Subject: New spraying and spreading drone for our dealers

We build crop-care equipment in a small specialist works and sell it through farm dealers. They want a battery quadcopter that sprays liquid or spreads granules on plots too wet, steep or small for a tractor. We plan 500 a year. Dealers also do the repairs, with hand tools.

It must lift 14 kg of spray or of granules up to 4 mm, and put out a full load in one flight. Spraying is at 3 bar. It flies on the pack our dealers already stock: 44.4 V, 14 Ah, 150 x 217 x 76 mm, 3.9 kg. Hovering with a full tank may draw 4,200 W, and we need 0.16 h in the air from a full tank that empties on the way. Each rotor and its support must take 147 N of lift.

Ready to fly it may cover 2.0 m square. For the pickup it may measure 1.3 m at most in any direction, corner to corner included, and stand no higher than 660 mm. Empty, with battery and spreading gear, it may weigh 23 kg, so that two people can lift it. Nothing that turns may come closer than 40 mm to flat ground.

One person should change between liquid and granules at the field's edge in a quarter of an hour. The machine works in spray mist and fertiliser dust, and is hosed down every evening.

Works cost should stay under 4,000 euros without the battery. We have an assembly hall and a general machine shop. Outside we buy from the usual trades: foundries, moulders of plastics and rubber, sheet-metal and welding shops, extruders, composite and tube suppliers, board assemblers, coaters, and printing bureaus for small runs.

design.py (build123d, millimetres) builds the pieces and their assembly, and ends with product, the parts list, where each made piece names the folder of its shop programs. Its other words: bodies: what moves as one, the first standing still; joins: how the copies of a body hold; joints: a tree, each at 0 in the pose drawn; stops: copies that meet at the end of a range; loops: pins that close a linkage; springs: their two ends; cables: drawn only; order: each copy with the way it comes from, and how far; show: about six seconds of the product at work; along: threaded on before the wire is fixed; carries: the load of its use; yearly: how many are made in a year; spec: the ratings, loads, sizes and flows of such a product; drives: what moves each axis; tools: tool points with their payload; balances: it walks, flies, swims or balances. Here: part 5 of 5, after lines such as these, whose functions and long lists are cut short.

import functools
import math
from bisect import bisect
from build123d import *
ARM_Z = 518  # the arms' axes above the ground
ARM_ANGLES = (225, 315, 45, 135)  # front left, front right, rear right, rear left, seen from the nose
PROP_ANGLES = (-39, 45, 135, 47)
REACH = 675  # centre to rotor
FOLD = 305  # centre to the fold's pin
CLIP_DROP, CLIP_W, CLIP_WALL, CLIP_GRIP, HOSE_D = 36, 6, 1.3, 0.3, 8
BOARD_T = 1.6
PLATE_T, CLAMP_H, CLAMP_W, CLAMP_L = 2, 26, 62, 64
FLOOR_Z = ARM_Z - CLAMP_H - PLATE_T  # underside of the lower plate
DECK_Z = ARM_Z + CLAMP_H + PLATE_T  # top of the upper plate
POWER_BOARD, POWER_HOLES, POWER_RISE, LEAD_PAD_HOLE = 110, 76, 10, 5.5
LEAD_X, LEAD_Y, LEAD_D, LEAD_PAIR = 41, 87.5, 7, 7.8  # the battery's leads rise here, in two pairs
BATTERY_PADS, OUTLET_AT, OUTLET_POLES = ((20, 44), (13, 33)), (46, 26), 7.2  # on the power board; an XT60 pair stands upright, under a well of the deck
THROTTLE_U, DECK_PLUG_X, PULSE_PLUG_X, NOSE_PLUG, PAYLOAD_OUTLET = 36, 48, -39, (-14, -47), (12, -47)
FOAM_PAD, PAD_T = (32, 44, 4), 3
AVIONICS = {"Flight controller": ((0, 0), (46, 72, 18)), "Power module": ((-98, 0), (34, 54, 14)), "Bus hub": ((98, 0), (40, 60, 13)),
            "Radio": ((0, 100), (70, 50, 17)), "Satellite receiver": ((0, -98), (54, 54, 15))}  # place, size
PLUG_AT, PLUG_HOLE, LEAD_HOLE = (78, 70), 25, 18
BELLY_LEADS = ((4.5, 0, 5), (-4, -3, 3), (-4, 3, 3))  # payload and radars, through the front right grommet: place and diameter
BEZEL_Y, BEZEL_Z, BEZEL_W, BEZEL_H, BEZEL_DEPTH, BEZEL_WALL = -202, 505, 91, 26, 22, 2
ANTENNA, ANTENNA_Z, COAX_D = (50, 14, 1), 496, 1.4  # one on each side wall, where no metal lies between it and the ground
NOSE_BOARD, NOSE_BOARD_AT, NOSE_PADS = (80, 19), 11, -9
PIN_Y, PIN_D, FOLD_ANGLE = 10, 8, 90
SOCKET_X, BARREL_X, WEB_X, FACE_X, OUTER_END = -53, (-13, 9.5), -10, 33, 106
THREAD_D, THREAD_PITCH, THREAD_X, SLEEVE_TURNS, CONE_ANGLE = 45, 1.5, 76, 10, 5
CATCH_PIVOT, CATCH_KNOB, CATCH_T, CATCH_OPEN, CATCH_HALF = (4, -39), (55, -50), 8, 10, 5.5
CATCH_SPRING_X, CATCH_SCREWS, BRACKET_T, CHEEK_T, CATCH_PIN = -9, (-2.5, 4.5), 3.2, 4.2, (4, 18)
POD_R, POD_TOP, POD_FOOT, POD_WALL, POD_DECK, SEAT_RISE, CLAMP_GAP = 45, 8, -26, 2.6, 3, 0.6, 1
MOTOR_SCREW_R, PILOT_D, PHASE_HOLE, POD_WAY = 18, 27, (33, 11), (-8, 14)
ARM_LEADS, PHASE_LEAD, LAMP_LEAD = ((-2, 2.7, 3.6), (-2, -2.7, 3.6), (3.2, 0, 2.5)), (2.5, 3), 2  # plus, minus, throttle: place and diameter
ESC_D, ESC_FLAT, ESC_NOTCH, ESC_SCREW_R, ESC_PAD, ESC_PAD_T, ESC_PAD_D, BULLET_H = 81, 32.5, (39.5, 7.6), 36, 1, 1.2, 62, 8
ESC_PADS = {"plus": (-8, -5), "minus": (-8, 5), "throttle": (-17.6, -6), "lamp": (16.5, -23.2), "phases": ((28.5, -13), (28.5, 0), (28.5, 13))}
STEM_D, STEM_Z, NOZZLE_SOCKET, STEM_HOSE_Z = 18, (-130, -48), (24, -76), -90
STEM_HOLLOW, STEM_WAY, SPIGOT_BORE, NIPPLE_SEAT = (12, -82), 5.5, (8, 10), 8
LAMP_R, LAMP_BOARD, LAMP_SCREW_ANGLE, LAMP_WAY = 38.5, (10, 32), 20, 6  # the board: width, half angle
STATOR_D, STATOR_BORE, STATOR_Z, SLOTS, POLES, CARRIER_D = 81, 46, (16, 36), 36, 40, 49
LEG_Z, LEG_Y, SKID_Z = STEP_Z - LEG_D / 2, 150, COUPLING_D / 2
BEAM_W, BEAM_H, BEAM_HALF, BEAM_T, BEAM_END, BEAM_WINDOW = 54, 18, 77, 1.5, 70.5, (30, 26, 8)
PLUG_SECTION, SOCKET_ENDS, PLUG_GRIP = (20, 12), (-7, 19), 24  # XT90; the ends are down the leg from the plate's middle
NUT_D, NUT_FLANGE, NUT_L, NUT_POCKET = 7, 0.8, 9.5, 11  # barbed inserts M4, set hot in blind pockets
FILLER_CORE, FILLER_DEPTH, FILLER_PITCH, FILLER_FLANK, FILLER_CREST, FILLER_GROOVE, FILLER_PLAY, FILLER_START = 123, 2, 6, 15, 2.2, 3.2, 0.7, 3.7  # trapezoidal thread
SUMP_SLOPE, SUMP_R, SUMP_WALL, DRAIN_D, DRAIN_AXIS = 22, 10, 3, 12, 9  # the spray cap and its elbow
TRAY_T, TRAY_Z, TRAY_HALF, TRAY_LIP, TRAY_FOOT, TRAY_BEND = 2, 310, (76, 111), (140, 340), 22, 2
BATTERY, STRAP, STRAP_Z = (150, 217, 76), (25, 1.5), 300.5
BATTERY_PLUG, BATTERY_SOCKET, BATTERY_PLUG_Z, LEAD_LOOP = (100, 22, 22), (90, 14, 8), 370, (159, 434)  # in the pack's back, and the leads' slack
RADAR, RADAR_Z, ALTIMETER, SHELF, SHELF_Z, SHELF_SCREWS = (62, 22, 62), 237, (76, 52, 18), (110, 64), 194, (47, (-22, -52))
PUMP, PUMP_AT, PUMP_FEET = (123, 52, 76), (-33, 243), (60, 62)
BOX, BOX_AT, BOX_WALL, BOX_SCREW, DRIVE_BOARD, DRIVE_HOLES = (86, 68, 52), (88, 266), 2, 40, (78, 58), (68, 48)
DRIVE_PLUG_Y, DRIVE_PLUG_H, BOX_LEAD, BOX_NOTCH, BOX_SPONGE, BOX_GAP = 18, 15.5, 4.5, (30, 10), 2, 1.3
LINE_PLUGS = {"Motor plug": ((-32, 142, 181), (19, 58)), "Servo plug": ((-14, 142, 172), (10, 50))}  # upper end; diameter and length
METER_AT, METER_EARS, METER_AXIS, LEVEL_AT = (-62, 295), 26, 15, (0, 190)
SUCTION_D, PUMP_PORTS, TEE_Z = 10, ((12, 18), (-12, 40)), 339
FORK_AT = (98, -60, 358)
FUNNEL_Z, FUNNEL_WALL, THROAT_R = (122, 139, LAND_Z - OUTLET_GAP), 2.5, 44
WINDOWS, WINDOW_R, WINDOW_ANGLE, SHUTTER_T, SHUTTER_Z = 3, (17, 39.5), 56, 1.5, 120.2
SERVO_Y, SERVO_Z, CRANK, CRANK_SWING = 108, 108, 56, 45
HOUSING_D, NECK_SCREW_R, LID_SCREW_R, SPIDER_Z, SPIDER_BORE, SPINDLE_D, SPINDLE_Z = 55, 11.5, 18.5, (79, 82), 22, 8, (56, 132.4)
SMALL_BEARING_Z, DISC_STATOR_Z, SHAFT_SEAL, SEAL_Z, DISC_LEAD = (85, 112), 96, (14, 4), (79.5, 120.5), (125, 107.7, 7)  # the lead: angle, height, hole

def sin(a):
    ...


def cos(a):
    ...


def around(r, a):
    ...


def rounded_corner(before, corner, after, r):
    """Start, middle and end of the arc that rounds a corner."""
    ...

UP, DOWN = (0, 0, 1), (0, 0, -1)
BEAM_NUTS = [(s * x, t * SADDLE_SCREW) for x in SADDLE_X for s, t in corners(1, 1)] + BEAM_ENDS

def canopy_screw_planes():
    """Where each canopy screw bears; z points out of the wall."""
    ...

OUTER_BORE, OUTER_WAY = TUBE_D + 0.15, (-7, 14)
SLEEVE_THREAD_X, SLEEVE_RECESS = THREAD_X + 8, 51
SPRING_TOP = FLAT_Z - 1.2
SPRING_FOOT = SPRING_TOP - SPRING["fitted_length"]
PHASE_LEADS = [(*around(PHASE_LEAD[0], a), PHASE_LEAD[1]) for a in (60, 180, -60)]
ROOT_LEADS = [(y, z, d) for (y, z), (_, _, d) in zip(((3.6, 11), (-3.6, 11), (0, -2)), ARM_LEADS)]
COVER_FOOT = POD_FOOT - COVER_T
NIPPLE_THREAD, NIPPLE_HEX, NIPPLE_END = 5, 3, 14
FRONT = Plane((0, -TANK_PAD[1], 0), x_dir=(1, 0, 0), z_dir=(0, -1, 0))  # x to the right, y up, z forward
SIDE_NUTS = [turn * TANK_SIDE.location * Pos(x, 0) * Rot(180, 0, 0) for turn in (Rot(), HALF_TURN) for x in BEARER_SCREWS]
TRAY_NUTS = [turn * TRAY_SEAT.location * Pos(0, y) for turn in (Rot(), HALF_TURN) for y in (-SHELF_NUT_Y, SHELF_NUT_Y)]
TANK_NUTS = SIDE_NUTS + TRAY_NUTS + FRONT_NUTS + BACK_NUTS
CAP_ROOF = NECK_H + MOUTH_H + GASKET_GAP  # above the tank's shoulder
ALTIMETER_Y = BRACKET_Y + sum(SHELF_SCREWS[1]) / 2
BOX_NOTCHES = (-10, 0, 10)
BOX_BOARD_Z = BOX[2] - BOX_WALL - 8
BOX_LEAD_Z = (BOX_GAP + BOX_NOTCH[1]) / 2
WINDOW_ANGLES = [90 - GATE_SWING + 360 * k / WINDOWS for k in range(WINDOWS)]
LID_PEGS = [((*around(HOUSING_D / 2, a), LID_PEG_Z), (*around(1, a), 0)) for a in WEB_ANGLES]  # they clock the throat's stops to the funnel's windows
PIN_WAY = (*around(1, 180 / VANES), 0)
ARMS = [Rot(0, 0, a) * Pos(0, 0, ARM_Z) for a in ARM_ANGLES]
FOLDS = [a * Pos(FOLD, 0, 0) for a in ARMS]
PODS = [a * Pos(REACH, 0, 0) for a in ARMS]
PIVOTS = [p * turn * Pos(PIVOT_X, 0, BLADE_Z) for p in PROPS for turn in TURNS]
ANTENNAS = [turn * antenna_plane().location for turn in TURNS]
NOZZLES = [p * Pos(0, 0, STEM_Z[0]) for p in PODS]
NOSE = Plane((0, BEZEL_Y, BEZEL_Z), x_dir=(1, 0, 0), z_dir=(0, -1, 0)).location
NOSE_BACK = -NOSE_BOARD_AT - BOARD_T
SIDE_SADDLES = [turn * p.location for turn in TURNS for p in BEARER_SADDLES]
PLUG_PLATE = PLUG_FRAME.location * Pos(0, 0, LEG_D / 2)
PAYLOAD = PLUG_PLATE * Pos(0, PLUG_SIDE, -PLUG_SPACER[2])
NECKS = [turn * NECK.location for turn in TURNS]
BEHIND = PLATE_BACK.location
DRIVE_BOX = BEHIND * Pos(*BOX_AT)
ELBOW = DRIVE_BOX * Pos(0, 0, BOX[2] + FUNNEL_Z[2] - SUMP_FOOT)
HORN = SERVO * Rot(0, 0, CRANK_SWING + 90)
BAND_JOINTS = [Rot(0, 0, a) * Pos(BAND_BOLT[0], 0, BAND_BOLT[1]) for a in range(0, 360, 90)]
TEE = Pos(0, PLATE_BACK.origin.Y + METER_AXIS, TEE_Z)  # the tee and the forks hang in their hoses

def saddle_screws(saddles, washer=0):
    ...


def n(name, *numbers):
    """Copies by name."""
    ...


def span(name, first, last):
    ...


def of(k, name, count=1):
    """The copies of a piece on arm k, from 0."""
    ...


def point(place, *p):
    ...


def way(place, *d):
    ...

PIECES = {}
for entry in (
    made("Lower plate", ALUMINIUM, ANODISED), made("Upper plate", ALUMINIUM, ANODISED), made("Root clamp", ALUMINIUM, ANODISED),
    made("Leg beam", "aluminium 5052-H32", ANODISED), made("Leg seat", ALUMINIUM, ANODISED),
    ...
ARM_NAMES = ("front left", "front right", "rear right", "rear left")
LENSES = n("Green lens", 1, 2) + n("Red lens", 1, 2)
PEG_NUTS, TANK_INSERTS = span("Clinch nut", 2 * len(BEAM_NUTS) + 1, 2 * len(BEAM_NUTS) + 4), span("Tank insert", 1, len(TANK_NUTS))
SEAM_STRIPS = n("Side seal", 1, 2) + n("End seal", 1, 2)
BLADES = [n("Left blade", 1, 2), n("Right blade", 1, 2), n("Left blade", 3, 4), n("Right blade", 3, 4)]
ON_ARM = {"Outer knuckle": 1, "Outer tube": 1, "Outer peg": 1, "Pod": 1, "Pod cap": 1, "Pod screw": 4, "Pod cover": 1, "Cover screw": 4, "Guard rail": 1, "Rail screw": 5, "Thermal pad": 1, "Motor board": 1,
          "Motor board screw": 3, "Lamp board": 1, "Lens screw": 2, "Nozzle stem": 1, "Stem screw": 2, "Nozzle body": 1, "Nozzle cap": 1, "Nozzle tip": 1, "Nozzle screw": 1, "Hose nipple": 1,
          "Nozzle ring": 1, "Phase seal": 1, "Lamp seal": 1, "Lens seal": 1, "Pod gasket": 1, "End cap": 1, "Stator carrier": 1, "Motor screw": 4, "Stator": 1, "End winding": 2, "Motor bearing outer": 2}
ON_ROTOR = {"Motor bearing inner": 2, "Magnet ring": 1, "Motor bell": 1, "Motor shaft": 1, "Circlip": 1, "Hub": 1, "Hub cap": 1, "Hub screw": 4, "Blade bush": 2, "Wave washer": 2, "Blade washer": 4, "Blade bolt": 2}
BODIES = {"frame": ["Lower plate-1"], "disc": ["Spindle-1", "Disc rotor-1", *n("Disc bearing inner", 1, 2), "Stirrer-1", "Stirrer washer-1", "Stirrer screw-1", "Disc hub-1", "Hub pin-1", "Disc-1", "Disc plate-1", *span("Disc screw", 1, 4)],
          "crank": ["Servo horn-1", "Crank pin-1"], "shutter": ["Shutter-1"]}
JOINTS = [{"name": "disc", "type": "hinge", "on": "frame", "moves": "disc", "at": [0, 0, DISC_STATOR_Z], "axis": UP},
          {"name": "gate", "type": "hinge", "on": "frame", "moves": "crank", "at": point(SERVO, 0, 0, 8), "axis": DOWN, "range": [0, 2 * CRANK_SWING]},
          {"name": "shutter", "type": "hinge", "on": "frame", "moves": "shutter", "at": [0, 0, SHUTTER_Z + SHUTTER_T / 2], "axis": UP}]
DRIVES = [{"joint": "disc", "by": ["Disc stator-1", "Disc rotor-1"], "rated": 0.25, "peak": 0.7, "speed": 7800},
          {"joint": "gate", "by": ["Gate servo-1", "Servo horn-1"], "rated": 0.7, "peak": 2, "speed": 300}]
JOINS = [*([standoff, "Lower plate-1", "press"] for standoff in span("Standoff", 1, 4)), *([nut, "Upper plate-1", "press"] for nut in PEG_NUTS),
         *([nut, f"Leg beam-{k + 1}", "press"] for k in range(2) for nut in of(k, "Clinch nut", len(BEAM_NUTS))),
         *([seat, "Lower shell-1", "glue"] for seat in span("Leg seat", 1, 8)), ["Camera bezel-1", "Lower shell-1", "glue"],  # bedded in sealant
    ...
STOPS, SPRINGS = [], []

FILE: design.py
for k, side in enumerate(ARM_NAMES):
    fold, pod, one = FOLDS[k], PODS[k], lambda name: f"{name}-{k + 1}"
    (root_clip, outer_clip), seals = of(k, "Hose clip", 2), n("Arm seal", k + 1, k + 5)
    BODIES[f"{side} arm"] = [c for name, count in ON_ARM.items() for c in of(k, name, count)] + [LENSES[k], outer_clip, *seals]
    BODIES[f"{side} rotor"] = [c for name, count in ON_ROTOR.items() for c in of(k, name, count)]
    BODIES[f"{side} sleeve"], BODIES[f"{side} catch"] = [one("Lock sleeve")], [one("Catch"), one("Catch knob")]
    JOINTS += [
        {"name": f"{side} catch", "type": "hinge", "on": "frame", "moves": f"{side} catch", "at": point(fold, CATCH_PIVOT[0], 0, CATCH_PIVOT[1]), "axis": way(fold, 0, 1, 0), "range": [0, CATCH_OPEN]},
        {"name": f"{side} fold", "type": "hinge", "on": "frame", "moves": f"{side} arm", "at": point(fold, 0, PIN_Y, 0), "axis": UP, "range": [0, FOLD_ANGLE], "holds_by": [one("Hinge washer"), one("Outer knuckle")],
         "after": {f"{side} catch": CATCH_OPEN, f"{side} lock": 360 * SLEEVE_TURNS}},
        {"name": f"{side} lock", "type": "screw", "on": f"{side} arm", "moves": f"{side} sleeve", "at": point(fold, SLEEVE_THREAD_X, 0, 0), "axis": way(fold, 1, 0, 0), "pitch": THREAD_PITCH,
         "range": [0, 360 * math.ceil((OUTER_END - SLEEVE_THREAD_X) / THREAD_PITCH)], "comes_out": True, "after": {f"{side} catch": CATCH_OPEN}},
        {"name": f"{side} rotor", "type": "hinge", "on": f"{side} arm", "moves": f"{side} rotor", "at": point(pod, 0, 0, sum(STATOR_Z) / 2), "axis": UP}]
    for j, blade in enumerate(BLADES[k]):
        name, insert = f"{side} blade {j + 1}", of(k, "Blade insert", 2)[j]
        BODIES[name] = [blade, insert]
        JOINS.append([blade, insert, "overmould"])
        JOINTS.append({"name": name, "type": "hinge", "on": f"{side} rotor", "moves": name, "at": point(PIVOTS[2 * k + j], 0, 0, 0), "axis": UP, "range": [-90, 90], "holds_by": [f"Blade washer-{4 * k + 2 * j + 1}", blade]})
        STOPS += [{"joint": name, "at": end, "between": [blade, one("Hub")]} for end in (-90, 90)]
    STOPS += [*({"joint": f"{side} fold", "at": end, "between": [one("Outer knuckle"), one("Root knuckle")]} for end in (0, FOLD_ANGLE)),
              {"joint": f"{side} catch", "at": 0, "between": [one("Catch"), one("Catch bracket")]}, {"joint": f"{side} catch", "at": CATCH_OPEN, "between": [one("Catch"), f"Catch pin-{2 * k + 2}"]}]
    SPRINGS.append({"copy": one("Catch spring"), "from": [f"{side} catch", point(fold, CATCH_SPRING_X, 0, SPRING_FOOT)], "to": ["frame", point(fold, CATCH_SPRING_X, 0, SPRING_TOP)]})
    DRIVES.append({"joint": f"{side} rotor", "by": [one("Stator"), one("Magnet ring")], "rated": 2.8, "peak": 5.35, "speed": 24780})
    JOINS += [[root_clip, one("Root tube"), "clamp"], [outer_clip, one("Outer tube"), "clamp"], [one("Root knuckle"), one("Root tube"), "clamp"], [one("Outer knuckle"), one("Outer tube"), "glue"],
              [one("Outer peg"), one("Outer knuckle"), "glue"],  # set in the tube's epoxy
              *([pin, one("Catch bracket"), "press"] for pin in of(k, "Catch pin", 2)), [one("Catch knob"), one("Catch"), "press"],
              [one("Pod"), one("Outer tube"), "clamp"], [one("Thermal pad"), one("Pod cover"), "glue"], [one("Root clamp"), one("Root tube"), "clamp"], [one("Nozzle body"), one("Nozzle stem"), "clamp"],
              [one("Nozzle cap"), one("Nozzle body"), "snap"],  # a quarter-turn bayonet
              [one("Root grommet"), one("Root tube"), "press"], [seals[0], one("Outer knuckle"), "press"], [seals[1], one("Pod"), "press"], [one("Phase seal"), one("Pod"), "snap"], [one("Lamp seal"), one("Pod cover"), "press"],
              [one("Lens seal"), one("Pod cover"), "glue"],
              *([bolt, one("Hub"), "glue"] for bolt in of(k, "Blade bolt", 2)),  # threadlocker, as on every screw in tapped metal
              [one("Stator"), one("Stator carrier"), "glue"], [one("Magnet ring"), one("Motor bell"), "glue"], [one("Motor shaft"), one("Motor bell"), "press"],
              *([race, one("Stator carrier"), "press"] for race in of(k, "Motor bearing outer", 2)), *([race, one("Motor shaft"), "press"] for race in of(k, "Motor bearing inner", 2)),
              [one("Circlip"), one("Motor shaft"), "snap"], [one("End cap"), one("Stator carrier"), "press"],
              [one("Stator carrier"), one("Pod"), "glue"]]  # bedded in flange sealant
for j, place in enumerate(NECKS):
    name = ("right filler", "left filler")[j]
    BODIES[name] = [f"Filler cap-{j + 1}", f"Gasket-{j + 1}", f"Breather valve-{j + 1}"]
    JOINS += [*([part, f"Filler cap-{j + 1}", "snap"] for part in BODIES[name][1:]), *([collar, f"Hose fork-{j + 1}", "snap"] for collar in of(j, "Release collar", 3))]
    JOINTS.append({"name": name, "type": "screw", "on": "frame", "moves": name, "at": point(place, 0, 0, CAP_ROOF), "axis": way(place, 0, 0, 1), "pitch": FILLER_PITCH, "range": [0, 1080], "comes_out": True})


# ---- Leads and hoses
# Rails
#   44.4 V: battery, through its 300 A anti-spark plug (the isolator) and two pairs of 8 AWG leads to the power board; 94 A in loaded hover at the 17.5 kg budgeted and 106 A at 20 kg, 224 A for seconds.
#     Plus and minus run side by side, and the right pair the other way round from the left, so that their fields cancel at the compass.
#   12 V 2 A: converter on the power board, behind a 2 A fuse, for the bus hub, radio, camera, radars and nose lamps.
#   5 V 3 A: power module, behind a 1 A fuse, for the flight controller and the satellite receiver.
#   44.4 V 5 A: fused outlet of the power board, through the payload plug to the drive board, which makes 12 V, 6 V and 5 V from it.
# Loads
#   One CAN bus of 500 kbit/s runs from the flight controller through the bus hub and the power board to the four motor boards and the drive board; both boards terminate it.
#   Each rotor has a pulse line from the flight controller as well, and follows whichever of the two is alive.
#   Each rotor: six-transistor bridge on its motor board, 29 A in loaded hover at the 17.5 kg budgeted, 32 A at 20 kg, and 56 A at full thrust, limited to 60 A by its shunt and derated by its thermistor.
#     Two 12 AWG leads and the throttle lead run in the arm's tubes, three phases up to the stator; all are plugged at both boards.
#     On the motor board plus is a 4 mm pin, minus a 4 mm socket and each phase a 3.5 mm socket, so that no two can be swapped; 100 ohms keep the motor's current out of the throttle lead's ground.
#   Each pod lamp: 12 V of its motor board, behind a fuse of 125 mA. Nose lamps: 12 V of the power board. Camera: the radio. Radars: the bus hub.
#   Radio: a coax to each of two antennas, on the lower shell's side walls.
#   Disc motor: three-phase bridge on the drive board, limited to 2.5 A by its shunt and with a fuse of its own; its Hall sensors are in the same cable.
#   Gate servo: 6 V and a pulse from the drive board. The spreader comes off at the motor plug and the servo plug.
#   Pump: its own controller, fed and commanded by the drive board. Flow meter and level sensor: inputs of the drive board. Each of its six plugs fits one socket only.
#   Stop: when the flight controller disarms or falls silent, each bridge shuts, the pump stops and the gate closes.
def cable(d, finish, way_points, place=Location(), arm=None, bend=3.3):
    """Runs straight from point to point, with bends of that many diameters; past the fold it lies on the arm's body."""
    points = [Vector(*p) for p in way_points]
    stations = [(points[0], points[1] - points[0])]
    for a, b, c in zip(points, points[1:], points[2:]):
        turn = (b - a).get_angle(c - b)
        if turn < 2:
            stations.append((b, c - a))
        else:
            start, middle, end = rounded_corner(a, b, c, bend * d)
            stations += [(start, b - a), *[(middle, end - start)] * (turn > 50), (end, c - b)]
    stations.append((points[-1], points[-1] - points[-2]))
    on_arm = lambda p: arm and math.hypot(*point(place, *p)[:2]) > FOLD + FACE_X - 1
    return {"d": d, "finish": finish, "through": [[f"{arm} arm" if on_arm(p) else "frame", point(place, *p), way(place, *t.normalized())] for p, t in stations]}


def moved(place, *points):
    return [point(place, *p) for p in points]


def socket_of(name, side, row):
    """The floor of a socket in an avionics unit's left (-1) or right (1) side."""
    (x, y), (w, l, h) = AVIONICS[name]
    return x + side * (w / 2 - 2.5), y + row * l / 4, DECK_Z + PAD_T + h / 2 - 1


def across(p, x):
    return x, p[1], p[2]


def above(p, z):
    return p[0], p[1], z


def over_beam(x):
    return (x, BEZEL_Y + 16, BEZEL_Z), (x, 1 - LEG_Y - BEAM_W / 2, FLOOR_Z + PLATE_T + BEAM_H + 3.5)


RED_LEAD, BLACK_LEAD, GREY_LEAD, WHITE_LEAD, HOSE = "#c01818 rubber", "black rubber", "grey rubber", "white rubber", "#ececec plastic"
POWER_TOP, ESC_TOP = FLOOR_Z + POWER_RISE + BOARD_T, POD_FOOT + ESC_PAD + BOARD_T
CABLES = []

for s in (-1, 1):
    for t, (pad_x, pad_y), crest in zip((-1, 1), BATTERY_PADS, (525, 534)):
        x, shift = s * LEAD_X, t * LEAD_PAIR / 2
        (back, high), low = (v + shift for v in LEAD_LOOP), BATTERY_PLUG_Z - shift
        CABLES.append(cable(LEAD_D, BLACK_LEAD, [(x, BATTERY[1] / 2 + BATTERY_PLUG[2], low), (x, back, low), (x, back, high), (x, LEAD_Y + shift, high), (x, LEAD_Y + shift, crest),
                                                 (s * pad_x, pad_y, crest), (s * pad_x, pad_y, POWER_TOP)], bend=3.1))
OUTLETS = [(math.copysign(OUTLET_AT[0], cos(a)), math.copysign(OUTLET_AT[1], sin(a))) for a in ARM_ANGLES]
BULLET_TOP, CROSSING = ESC_TOP + BULLET_H, (-3, -4.6, 0.5)  # supply, phases and throttle cross the pod at these heights
for k, side in enumerate(ARM_NAMES):
    arm, pod, (outlet_x, outlet_y) = ARMS[k], PODS[k], OUTLETS[k]
    for (sideways, z, d), (root_y, root_z, _), finish, pad in zip(ARM_LEADS, ROOT_LEADS, (RED_LEAD, BLACK_LEAD, GREY_LEAD), ESC_PADS.values()):
        y, way_in, (pad_x, pad_y) = OUTER_WAY[0] + sideways, (z, POD_WAY[0] + sideways), (-v for v in pad)
        if root_y:
            pole = point(arm.inverse(), outlet_x, outlet_y + math.copysign(OUTLET_POLES / 2, root_y * outlet_x), POWER_TOP + 5)
            start = [pole, above(pole, 21), (70, root_y + (pole[1] - root_y) / 3, 21), (82, root_y, root_z)]
            end = [(-39, *way_in), (-31, pad_y, way_in[1]), (-19, pad_y, CROSSING[0]), (pad_x, pad_y, CROSSING[0]), (pad_x, pad_y, BULLET_TOP)]
        else:
            start = [(THROTTLE_U, 0, POWER_TOP + 5 - ARM_Z), (THROTTLE_U, 0, root_z)]
            end = [(-39, *way_in), (-31, 0, CROSSING[2]), (4, 0, CROSSING[2]), (pad_x, pad_y, CROSSING[2]), (pad_x, pad_y, ESC_TOP + 5)]
        slack = [(135, y + 19, z), (165, y - 2, z), (195, y + 19, z), (225, y - 2, z), (252, y + 19, z), (FOLD - 24, y, z)]  # drawn out as the arm folds
        CABLES.append(cable(d, finish, [*start, (100, root_y, root_z), *slack, (FOLD + FACE_X + 1, y, z), (FOLD + 55, y, z), (REACH - 90, *way_in), *moved(Pos(REACH, 0), *end)], arm, side))
    for (x, y, d), (pad_x, pad_y) in zip(PHASE_LEADS, ESC_PADS["phases"]):
        top = (PHASE_HOLE[0] + x, y, STATOR_Z[0] - 4)
        CABLES.append(cable(d, BLACK_LEAD, [(-pad_x, -pad_y, BULLET_TOP), (-pad_x, -pad_y, CROSSING[1]), (18, -pad_y, CROSSING[1]), above(top, CROSSING[1]), top], pod, side, 3.1))
    lamp, way_out = [-v for v in ESC_PADS["lamp"]], (0.5 - LAMP_R, 0, COVER_FOOT)
    CABLES.append(cable(LAMP_LEAD, GREY_LEAD, [(*lamp, ESC_TOP + 5), (*lamp, -11), (-34, 17, -13), above(way_out, -16), way_out], pod, side))
    s, y = math.copysign(1, pod.position.X), math.copysign(6.5, pod.position.Y)
    outlet = (s * FORK_AT[0], FORK_AT[1] + y, FORK_AT[2] + 4)
    rise = [outlet, above(outlet, 415)] + ([] if y < 0 else [(s * 124, -20, 455), (s * 124, 85, 455)])
    under = [(160, 0, -56)] * (y < 0) + [(205, 0, -CLIP_DROP), (256, 0, -CLIP_DROP), (320, 0, -78), (385, 0, -72), (455, 0, -CLIP_DROP), (515, 0, -CLIP_DROP), (630, 0, STEM_HOSE_Z), (REACH - NIPPLE_SEAT - NIPPLE_END + 3, 0, STEM_HOSE_Z)]
    CABLES.append(cable(HOSE_D, HOSE, rise + moved(arm, *under), arm=side, bend=5))

AVIONICS_LINKS = [(("Power module", 1, -1), ("Flight controller", -1, -1), (-65, -40)), (("Flight controller", 1, 1), ("Bus hub", -1, 1), (38, 62)), (("Flight controller", -1, 1), ("Radio", -1, -1), (-48, -48)),
                  (("Flight controller", 1, -1), ("Satellite receiver", 1, 0), (42, 42))]
CABLES += [cable(3, BLACK_LEAD, [socket_of(*a), across(socket_of(*a), x0), across(socket_of(*b), x1), socket_of(*b)]) for a, b, (x0, x1) in AVIONICS_LINKS]
CABLES += [cable(3.5, BLACK_LEAD, [(s * DECK_PLUG_X, 0, POWER_TOP + 5), across(socket_of(name, -s, 0), s * DECK_PLUG_X), socket_of(name, -s, 0)]) for s, name in ((-1, "Power module"), (1, "Bus hub"))]
HUB_OUT, RADIO_IN, VIDEO_IN, RADAR_IN = socket_of("Bus hub", 1, 1), socket_of("Radio", 1, 1), socket_of("Radio", 1, -1), socket_of("Bus hub", -1, -1)
PULSE_OUT, PLUG_AXIS = socket_of("Flight controller", -1, 0), PAYLOAD * Pos(0, 0, -PLUG_SECTION[1] / 2)
PAYLOAD_WAY, *RADAR_WAYS = [(PLUG_AT[0] + x, y - PLUG_AT[1]) for x, y, _ in BELLY_LEADS]
CABLES += [
    cable(3, GREY_LEAD, [(PULSE_PLUG_X, 0, POWER_TOP + 5), across(PULSE_OUT, PULSE_PLUG_X), PULSE_OUT]),
    cable(3, BLACK_LEAD, [HUB_OUT, across(HUB_OUT, 130), (130, 42, HUB_OUT[2]), across(RADIO_IN, 64), RADIO_IN]),
    cable(2.5, BLACK_LEAD, [point(NOSE, 0, 0, -7), *over_beam(0), (0, -95, 522), (60, -40, 522), (60, 28, 522), (60, 28, VIDEO_IN[2]), across(VIDEO_IN, 60), VIDEO_IN]),
    cable(2.5, BLACK_LEAD, [point(NOSE, NOSE_PADS, 0, NOSE_BACK), *over_beam(NOSE_PADS), (NOSE_PLUG[0], -80, 522), (*NOSE_PLUG, 522), (*NOSE_PLUG, POWER_TOP + 5)]),
    cable(5, BLACK_LEAD, [(*PAYLOAD_OUTLET, POWER_TOP + 5), (*PAYLOAD_OUTLET, 526), (PAYLOAD_OUTLET[0], -92, 526), (PAYLOAD_OUTLET[0], -92, 484), (*PAYLOAD_WAY, 484), (*PAYLOAD_WAY, 440),
                          *moved(PLUG_AXIS, (SOCKET_ENDS[0] - 34, 0, 0), (SOCKET_ENDS[0], 0, 0))])]
for j, (x, y, z) in enumerate((point(FRONT.location, RADAR[0] / 2 + 16, RADAR_Z - 3, 12 + NUT_FLANGE + TRAY_T), (ALTIMETER[0] / 2 + 15, ALTIMETER_Y, SHELF_Z - 13))):
    g, lane, hub = RADAR_WAYS[j], 62 + 5 * j, (RADAR_IN[0], RADAR_IN[1] + 3.6 * j - 1.8, RADAR_IN[2])
    CABLES.append(cable(3, WHITE_LEAD, [(x, y, z), (lane, y, z), (lane, -126, z + 32), (lane, -126, 300), (82 + 4 * j, -112, 345), (82 + 4 * j, -90, 400), (*g, 435), (*g, 478), (90, hub[1], 478), (90, hub[1], 515),
                                        (66, hub[1], 532), across(hub, 66), hub]))

for s, antenna in zip((1, -1), ANTENNAS):
    socket, low = socket_of("Radio", s, 0), DECK_Z + 5.8  # under the other leads, over the screws' heads
    CABLES.append(cable(COAX_D, BLACK_LEAD, [socket, across(socket, s * 46), above(across(socket, s * 58), low), (s * 150, 52, low), (s * 160, 30, 530), *moved(antenna, (0, 0, 12), (0, 0, ANTENNA[2]))], bend=5))


def from_box(notch, up, out, finish, *points):
    """From its plug on the drive board, so far out through the seal in the box's upper (1) or lower (-1) wall."""
    x, y, plug = BOX_NOTCHES[notch], up * DRIVE_PLUG_Y, BOX_BOARD_Z - BOARD_T - DRIVE_PLUG_H
    return cable(BOX_LEAD, finish, [*moved(DRIVE_BOX, (x, y, plug), (x, y, BOX_LEAD_Z), (x, up * (BOX[1] / 2 + out), BOX_LEAD_Z)), *points], bend=3.02)


SUCTION, DELIVERY = (point(BEHIND, PUMP_AT[0] - 62, PUMP_AT[1] + y, z) for y, z in PUMP_PORTS)
DRAIN, METER_IN, METER_OUT = point(ELBOW, -20, 0, DRAIN_AXIS), *(point(BEHIND, METER_AT[0] + x, METER_AT[1], METER_AXIS) for x in (-21, 21))
(MOTOR_IN, MOTOR_OUT), (SERVO_IN, SERVO_OUT) = ((top, above(top, top[2] - length)) for top, (_, length) in LINE_PLUGS.values())
CABLES += [
    from_box(2, 1, 32, BLACK_LEAD, (135, 129, 332), (140, -120, 352), *moved(PLUG_AXIS * Pos(SOCKET_ENDS[1] + PLUG_GRIP, 0), (36, 0, 0), (0, 0, 0))),
    from_box(1, 1, 22, BLACK_LEAD, *moved(BEHIND, (40, 326, 41), (-20, 312, 41), (*METER_AT, 41), (*METER_AT, 26))),
    from_box(0, 1, 18, BLACK_LEAD, *moved(BEHIND, (18, 320, 24), (18, PUMP_AT[1] + 23, 28))),
    from_box(2, -1, 20, BLACK_LEAD, *moved(BEHIND, (66, 198, 45), (*LEVEL_AT, 45), (*LEVEL_AT, 30))),
    from_box(1, -1, 22, GREY_LEAD, above(MOTOR_IN, 194), MOTOR_IN),
    from_box(0, -1, 16, BLACK_LEAD, above(SERVO_IN, 198), SERVO_IN),
    cable(BOX_LEAD, GREY_LEAD, [MOTOR_OUT, above(MOTOR_OUT, DISC_LEAD[1]), (*around(72, DISC_LEAD[0]), DISC_LEAD[1]), (*around(22, DISC_LEAD[0]), DISC_LEAD[1])]),
    cable(BOX_LEAD, BLACK_LEAD, [SERVO_OUT, above(SERVO_OUT, SERVO_Z - 20), (0, SERVO_Y + 10, SERVO_Z - 20)]),
    cable(SUCTION_D, HOSE, [DRAIN, across(DRAIN, -30), above(across(DRAIN, 50), 300), across(DRAIN, 152), across(SUCTION, 152), SUCTION], bend=3.1),  # long enough to reach the outlet
    cable(HOSE_D, HOSE, [DELIVERY, across(DELIVERY, 126), across(METER_IN, 126), METER_IN]),
    cable(HOSE_D, HOSE, [METER_OUT, across(METER_OUT, 0), point(TEE, 0, 0, -6)]),
    *(cable(HOSE_D, HOSE, [point(TEE, s * 6, 0, 0), point(TEE, s * FORK_AT[0], 0, 0), (s * FORK_AT[0], FORK_AT[1], 312), (s * FORK_AT[0], FORK_AT[1], FORK_AT[2] - 4)]) for s in (-1, 1))]


# ---- Order of assembly
def put(names, side=UP, travel=40, **more):
    return {"put": [names] if isinstance(names, str) else names, "from": [round(v, 5) for v in side], "travel": travel, **more}


def singly(names, places, side=UP, travel=30):
    """Copies that each come along their own z, or from that side of their place."""
    return [put(name, way(place, *side), travel) for name, place in zip(names, places)]


def group(name, steps, side=UP, travel=100, **more):
    return [{"group": name, "steps": steps}, put(f"@{name}", side, travel, **more)]


def first(name):
    return {"put": [name]}


def bearing(kind, number):
    return [f"{kind} bearing outer-{number}", f"{kind} bearing inner-{number}"]


def arm_order(k):
    one, fold = lambda name: f"{name}-{k + 1}", FOLDS[k]
    out, left, right = way(fold, 1, 0, 0), way(fold, 0, 1, 0), way(fold, 0, -1, 0)
    washers = of(k, "Blade washer", 4)
    rotor = [first(one("Motor bell")), put(one("Motor shaft"), UP, 50), put(one("Magnet ring"), DOWN)]
    motor = [first(one("Stator carrier")), put(bearing("Motor", 2 * k + 2)), put([one("Stator"), *of(k, "End winding", 2)]),
             *group(f"rotor {k + 1}", rotor, UP, 60),  # a tube through the empty lower seat backs the upper bearing's inner ring
             put(bearing("Motor", 2 * k + 1), DOWN),  # pressed on both rings at once, with the carrier bolted to the nest and the shaft's head backed
             put(one("Circlip"), DOWN, 10), put(one("End cap"), DOWN, 10)]
    cover = [first(one("Pod cover")), put([one("Thermal pad"), one("Lamp seal")], UP, 80), put(one("Motor board"), UP, 80), put(of(k, "Motor board screw", 3), UP, 80)]
    nozzle = [{"put": [one("Nozzle body"), one("Nozzle cap"), one("Nozzle tip")]}, put(one("Nozzle ring"))]
    pod = [first(one("Pod")), put(one("Phase seal")), put(f"Arm seal-{k + 5}", way(fold, -1, 0, 0), 75), *group(f"motor {k + 1}", motor), put(of(k, "Motor screw", 4), DOWN, 50),
           put(one("Pod gasket"), DOWN), *group(f"cover {k + 1}", cover, DOWN), put(of(k, "Cover screw", 4), DOWN, 60),
           put(one("Guard rail")), put(of(k, "Rail screw", 5)), put(one("Lamp board"), DOWN), put(one("Lens seal"), DOWN), put(LENSES[k], DOWN), put(of(k, "Lens screw", 2), DOWN), put(one("Nozzle stem"), DOWN),
           put(of(k, "Stem screw", 2), left), put(one("Hose nipple"), way(fold, -1, 0, 0)), *group(f"nozzle {k + 1}", nozzle, DOWN, 40), put(one("Nozzle screw"), left)]
    blades = [step for insert, blade in zip(of(k, "Blade insert", 2), BLADES[k]) for step in group(blade.lower(), [first(insert), put(blade)], UP, 40)]
    propeller = [first(one("Hub")), put(of(k, "Blade bush", 2)), put(of(k, "Wave washer", 2)), put(washers[::2]), *blades, put(washers[1::2]), put(one("Hub cap")), put(of(k, "Blade bolt", 2))]
    outer = [first(one("Outer knuckle")), put(one("Outer tube"), out, 80), put(one("Outer peg"), DOWN), put(one("Arm seal"), way(fold, -1, 0, 0), 60)]
    catch = [first(one("Catch")), put(one("Catch knob"), left), put(one("Catch spring"))]
    pegs, pins = of(k, "Root peg", 2), of(k, "Catch pin", 2)
    return [put(one("Root knuckle"), out, 60), put(pegs[0], right), put(pegs[1], left), put(of(k, "Knuckle screw", 2), right), put(one("Catch bracket"), DOWN), put(of(k, "Bracket screw", 2), DOWN, 50),
            put(one("Hinge washer"), left), *group(f"outer arm {k + 1}", outer, out, 60), put(one("Hinge bush")), *[put(spring) for spring in of(k, "Disc spring", 4)], put(one("Hinge pin"), UP, 60),
            put(one("Lock sleeve"), out, 320), *group(f"catch {k + 1}", catch, DOWN, 50), put(pins, left),
            put(f"Hose clip-{2 * k + 2}", out, 140), *group(f"pod {k + 1}", pod, DOWN, 120), put(one("Pod cap")), put(of(k, "Pod screw", 4), DOWN),
            *group(f"propeller {k + 1}", propeller), put(of(k, "Hub screw", 4))]


FORE, AFT = (0, -1, 0), (0, 1, 0)
TANK_ORDER = [
    first("Tank-1"), *singly(TANK_INSERTS, TANK_NUTS),
    *singly(n("Bearer", 1, 2), SIDE_NUTS[::4]), *singly(span("Tank washer", 1, 8), SIDE_NUTS), *singly(span("Tank screw", 1, 8), SIDE_NUTS),
    put("Battery tray-1", UP, 60), *singly(span("Tank washer", 13, 16), TRAY_NUTS, travel=14), *singly(span("Tray screw", 1, 4), TRAY_NUTS, travel=14),
    *group("radar shelf", [first("Radar bracket-1"), put("Ground radar-1", DOWN), put(span("Shelf screw", 1, 4)), put(span("Shelf nut", 1, 4), DOWN)], FORE),
    put("Obstacle radar-1", FORE, 80), put(span("Radar screw", 1, 4), FORE, 80),
    put("Pump plate-1", AFT), put(span("Tank washer", 9, 12), AFT), put(span("Tank screw", 9, 12), AFT),
    put("Level sensor-1", AFT), put("Pump-1", AFT), put(span("Pump screw", 1, 4), AFT, 70), put("Flow meter-1", AFT, 70),
    *group("drive box", [first("Drive box-1"), put("Drive board-1", FORE), put(span("Drive board screw", 1, 4), FORE), put(n("Box seal", 1, 2), FORE), put("Box gasket-1", FORE),
                         put(n("Post insert", 1, 2), AFT)], AFT),
    put(span("Plate screw", 1, 6), AFT, 70)]
GEAR_ORDER = [
    put(["Right leg-1", "Left leg-1"], FORE, 120), put(n("Skid coupling", 1, 2), AFT), put(n("Skid", 1, 2), AFT), put(n("Skid coupling", 3, 4), AFT), put(["Right leg-2", "Left leg-2"], AFT, 120),
    put(span("Coupling screw", 1, 8), DOWN), put(span("Coupling nut", 1, 8), UP, 15),
    *singly(span("Leg saddle", 9, 12), SIDE_SADDLES, DOWN), *singly(span("Saddle washer", 17, 24), saddle_screws(SIDE_SADDLES)), *singly(span("Bearer bolt", 1, 8), saddle_screws(SIDE_SADDLES)),
    *singly(span("Bearer nut", 1, 8), saddle_screws(SIDE_SADDLES), DOWN),
    put("Plug plate-1", way(PLUG_PLATE, 0, 1, 0), 50),
    put(n("Leg saddle", 13, 14), way(PLUG_PLATE, *DOWN)), put(span("Plug plate screw", 1, 4), way(PLUG_PLATE, *DOWN)),
    {"put": span("Plug plate nut", 1, 4), "path": [way(PLUG_PLATE, 0, 0, 9), way(PLUG_PLATE, -120, 0, 0)]},
    put(n("Plug spacer", 1, 2), way(PLUG_PLATE, *DOWN)), put("Payload socket-1", way(PLUG_PLATE, *DOWN)), put(n("Plug screw", 1, 2), way(PLUG_PLATE, *UP), 30)]
BODY_ORDER = [
    *group("shell", [first("Lower shell-1"), put(["Belly grommet-1", *span("Blind grommet", 1, 3), *n("Lead grommet", 1, 2)], DOWN), put(span("Leg seat", 1, 8)), put(span("Leg dowel", 1, 4)),
                     *singly(n("Antenna", 1, 2), ANTENNAS),
                     *group("nose", [first("Camera bezel-1"), put(["Camera-1", *n("Lamp optic", 1, 2)], AFT), put("Nose board-1", AFT), put(n("Nose board screw", 1, 2), AFT)], UP, 50),
                     put(n("Bezel nut", 1, 2), AFT), put(n("Bezel screw", 1, 2), DOWN), put("Bezel seal-1")]),
    *group("centre frame", [
        first("Lower plate-1"), put(span("Standoff", 1, 4), DOWN), put(span("Root clamp", 1, 4)), put(span("Floor screw", 1, 16), DOWN),
        *(step for k in range(2) for step in group(f"beam {k + 1}", [first(f"Leg beam-{k + 1}"), put(of(k, "Clinch nut", len(BEAM_NUTS)))])), put(span("Beam screw", 1, 4), DOWN),
        put("Power board-1"), put(span("Power board screw", 1, 4)),
        *(step for k, arm in enumerate(ARMS, 1) for step in group(f"root {k}", [first(f"Root tube-{k}"), put(f"Root grommet-{k}", way(arm, -1, 0, 0))], way(arm, 1, 0, 0), 80)),
        *group("deck", [first("Upper plate-1"), put(PEG_NUTS, DOWN)]), put(span("Tube peg", 1, 4)), put(span("Deck screw", 1, 16), UP, 50),
        *singly(span("Arm collar", 1, 4), ARMS, (1, 0, 0), 130), *singly(n("Hose clip", 1, 3, 5, 7), ARMS, (1, 0, 0), 70), put(span("Foam pad", 1, 5)), put([f"{name}-1" for name in AVIONICS])]),
    put(span("Leg saddle", 1, 8), DOWN), put(span("Saddle washer", 1, 16), DOWN), put(span("Leg screw", 1, 16), DOWN)]
SPREADER_ORDER = [
    first("Disc housing-1"), put("Preload spring-1", DOWN, 50), put("Disc stator-1", DOWN),
    *group("spindle", [first("Spindle-1"), put("Disc rotor-1", UP, 70), put(bearing("Disc", 2)), *group("lid", [first("Housing lid-1"), put(bearing("Disc", 1)), put("Lid ring-1")], DOWN, 50)], DOWN, 90),
    *(put(screw, out, 20) for screw, (_, out) in zip(span("Lid screw", 1, 3), LID_PEGS)), put("Shaft seal-1"), put("Shaft seal-2", DOWN), put("Housing seal-1", (*around(1, DISC_LEAD[0]), 0)),
    put("Throat-1", DOWN, 80), put(span("Housing screw", 4, 6), DOWN), put("Shutter-1", UP, 50),
    put(["Gate servo-1", "Servo horn-1"], UP, 50), put(span("Servo screw", 1, 4)), put("Crank pin-1"), put("Funnel-1", UP, 50), put(span("Housing screw", 1, 3)), put("Stirrer-1"), put("Stirrer washer-1"), put("Stirrer screw-1"),
    put("Disc hub-1", DOWN), put("Hub pin-1", PIN_WAY, 120), put("Disc-1", DOWN), put("Disc plate-1", DOWN), put(span("Disc screw", 1, 4), DOWN), put("Outlet seal-1")]
ORDER = [
    *TANK_ORDER, *GEAR_ORDER, *BODY_ORDER, *(step for k in range(4) for step in arm_order(k)),
    *group("spreader", SPREADER_ORDER, DOWN, 40), *[put(f"Band segment-{j + 1}", (*around(1, 45 + 90 * j), 0)) for j in range(4)],
    *singly(span("Band bolt", 1, 4), BAND_JOINTS, AFT, 20), *singly(span("Band nut", 1, 4), BAND_JOINTS, FORE, 12),
    *group("spray cap", [first("Spray cap-1"), put("Drain fitting-1", AFT)], AFT), put(n("Thumb screw", 1, 2), AFT), put(["Motor plug-1", "Servo plug-1"], AFT),
    put("Hose tee-1", AFT), *(put([f"Hose fork-{j + 1}", *of(j, "Release collar", 3)], FORE, 60) for j in range(2)),
    {"put": ["Battery-1"], "path": [[0, 0, 36], [0, -350, 0]]}, {"put": ["Battery strap-1"], "in_place": "threaded"}, put("Battery plug-1", AFT, 12), put("Payload plug-1", way(PAYLOAD, 1, 0, 0), 15),
    *group("canopy", [first("Canopy-1"), put(SEAM_STRIPS, DOWN)], UP, 80), *singly(span("Canopy screw", 1, 8), [p.location for p in canopy_screw_planes()]),
    *(step for j, neck in enumerate(NECKS) for step in group(f"cap {j + 1}", [first(f"Filler cap-{j + 1}"), put(f"Gasket-{j + 1}", way(neck, *DOWN)), put(f"Breather valve-{j + 1}", way(neck, *UP))],
                                                              way(neck, *UP), 24, lead=FILLER_PITCH, at=point(neck, 0, 0, 0)))]


def spin(turns):
    """All rotors so many turns on, each its own way."""
    return {f"{side} rotor": 360 * turns * (-1) ** k for k, side in enumerate(ARM_NAMES)}


def on_all_arms(joint, value):
    return {f"{side} {joint}": value for side in ARM_NAMES}


# For transport, each hub stands across its arm and both blades lie back along it.
PARKED = {joint: turned + (arm - prop) % 180 - 90 for (joint, turned), arm, prop in zip(spin(9).items(), ARM_ANGLES, PROP_ANGLES)}
STOWED = {f"{side} blade {j}": math.copysign(90, s * sin(prop - arm)) for side, arm, prop in zip(ARM_NAMES, ARM_ANGLES, PROP_ANGLES) for j, s in ((1, 1), (2, -1))}
SHOW = [{"move": spin(1), "seconds": 1}, {"move": {**spin(4), "disc": 720, "gate": 90}, "seconds": 1.2, "steady": True}, {"move": {**spin(8), "disc": 1980}, "seconds": 1.6, "steady": True},
        {"move": {**PARKED, "disc": 2160, "gate": 0}, "seconds": 0.9}, {"move": {**STOWED, **on_all_arms("catch", CATCH_OPEN)}, "seconds": 0.7},
        {"move": on_all_arms("lock", 360 * SLEEVE_TURNS), "seconds": 0.5}, {"move": on_all_arms("fold", FOLD_ANGLE), "seconds": 1.1}]

product = {
    "name": "Agricultural spraying and spreading quadcopter",
    "yearly": 500,
    "pieces": PIECES, "bodies": BODIES, "joins": JOINS, "joints": JOINTS, "stops": STOPS, "springs": SPRINGS, "drives": DRIVES, "cables": CABLES, "order": ORDER,
    "loops": [{"between": ["shutter", "crank"], "type": "slot", "at": point(HORN, CRANK, 0, SHUTTER_Z + SHUTTER_T / 2 - SERVO_Z), "axis": UP, "along": [*around(1, WINDOW_ANGLES[0]), 0]}],
    "tools": [{"on": "Tank-1", "at": [0, 0, 300], "payload_kg": 14}],
    "balances": True,
    "show": SHOW,
    "carries": [{"on": ["Tank-1"], "newtons": 140}],
    "spec": {"grams": 17500,
             "size": [None, None, 588], "volts": 44.4, "watts": 4200, "run_hours": 0.16,  # in hover with a full tank, which empties on the way
             "loads": [{"on": "Motor bell-1", "newtons": 147, "way": UP}],  # full thrust
             "flows": [{"of": "granules", "bar": 0, "in": [0, 0, 230], "out": [THROAT_R - 9.5, 0, SPIDER_Z[1] + 10], "open": {"gate": 90}, "bore": 12},
                       {"of": "water", "bar": 3, "in": point(PODS[0], -NIPPLE_SEAT - 10, 0, STEM_HOSE_Z), "out": point(NOZZLES[0], 0, 0, -58), "bore": 2}]},
}
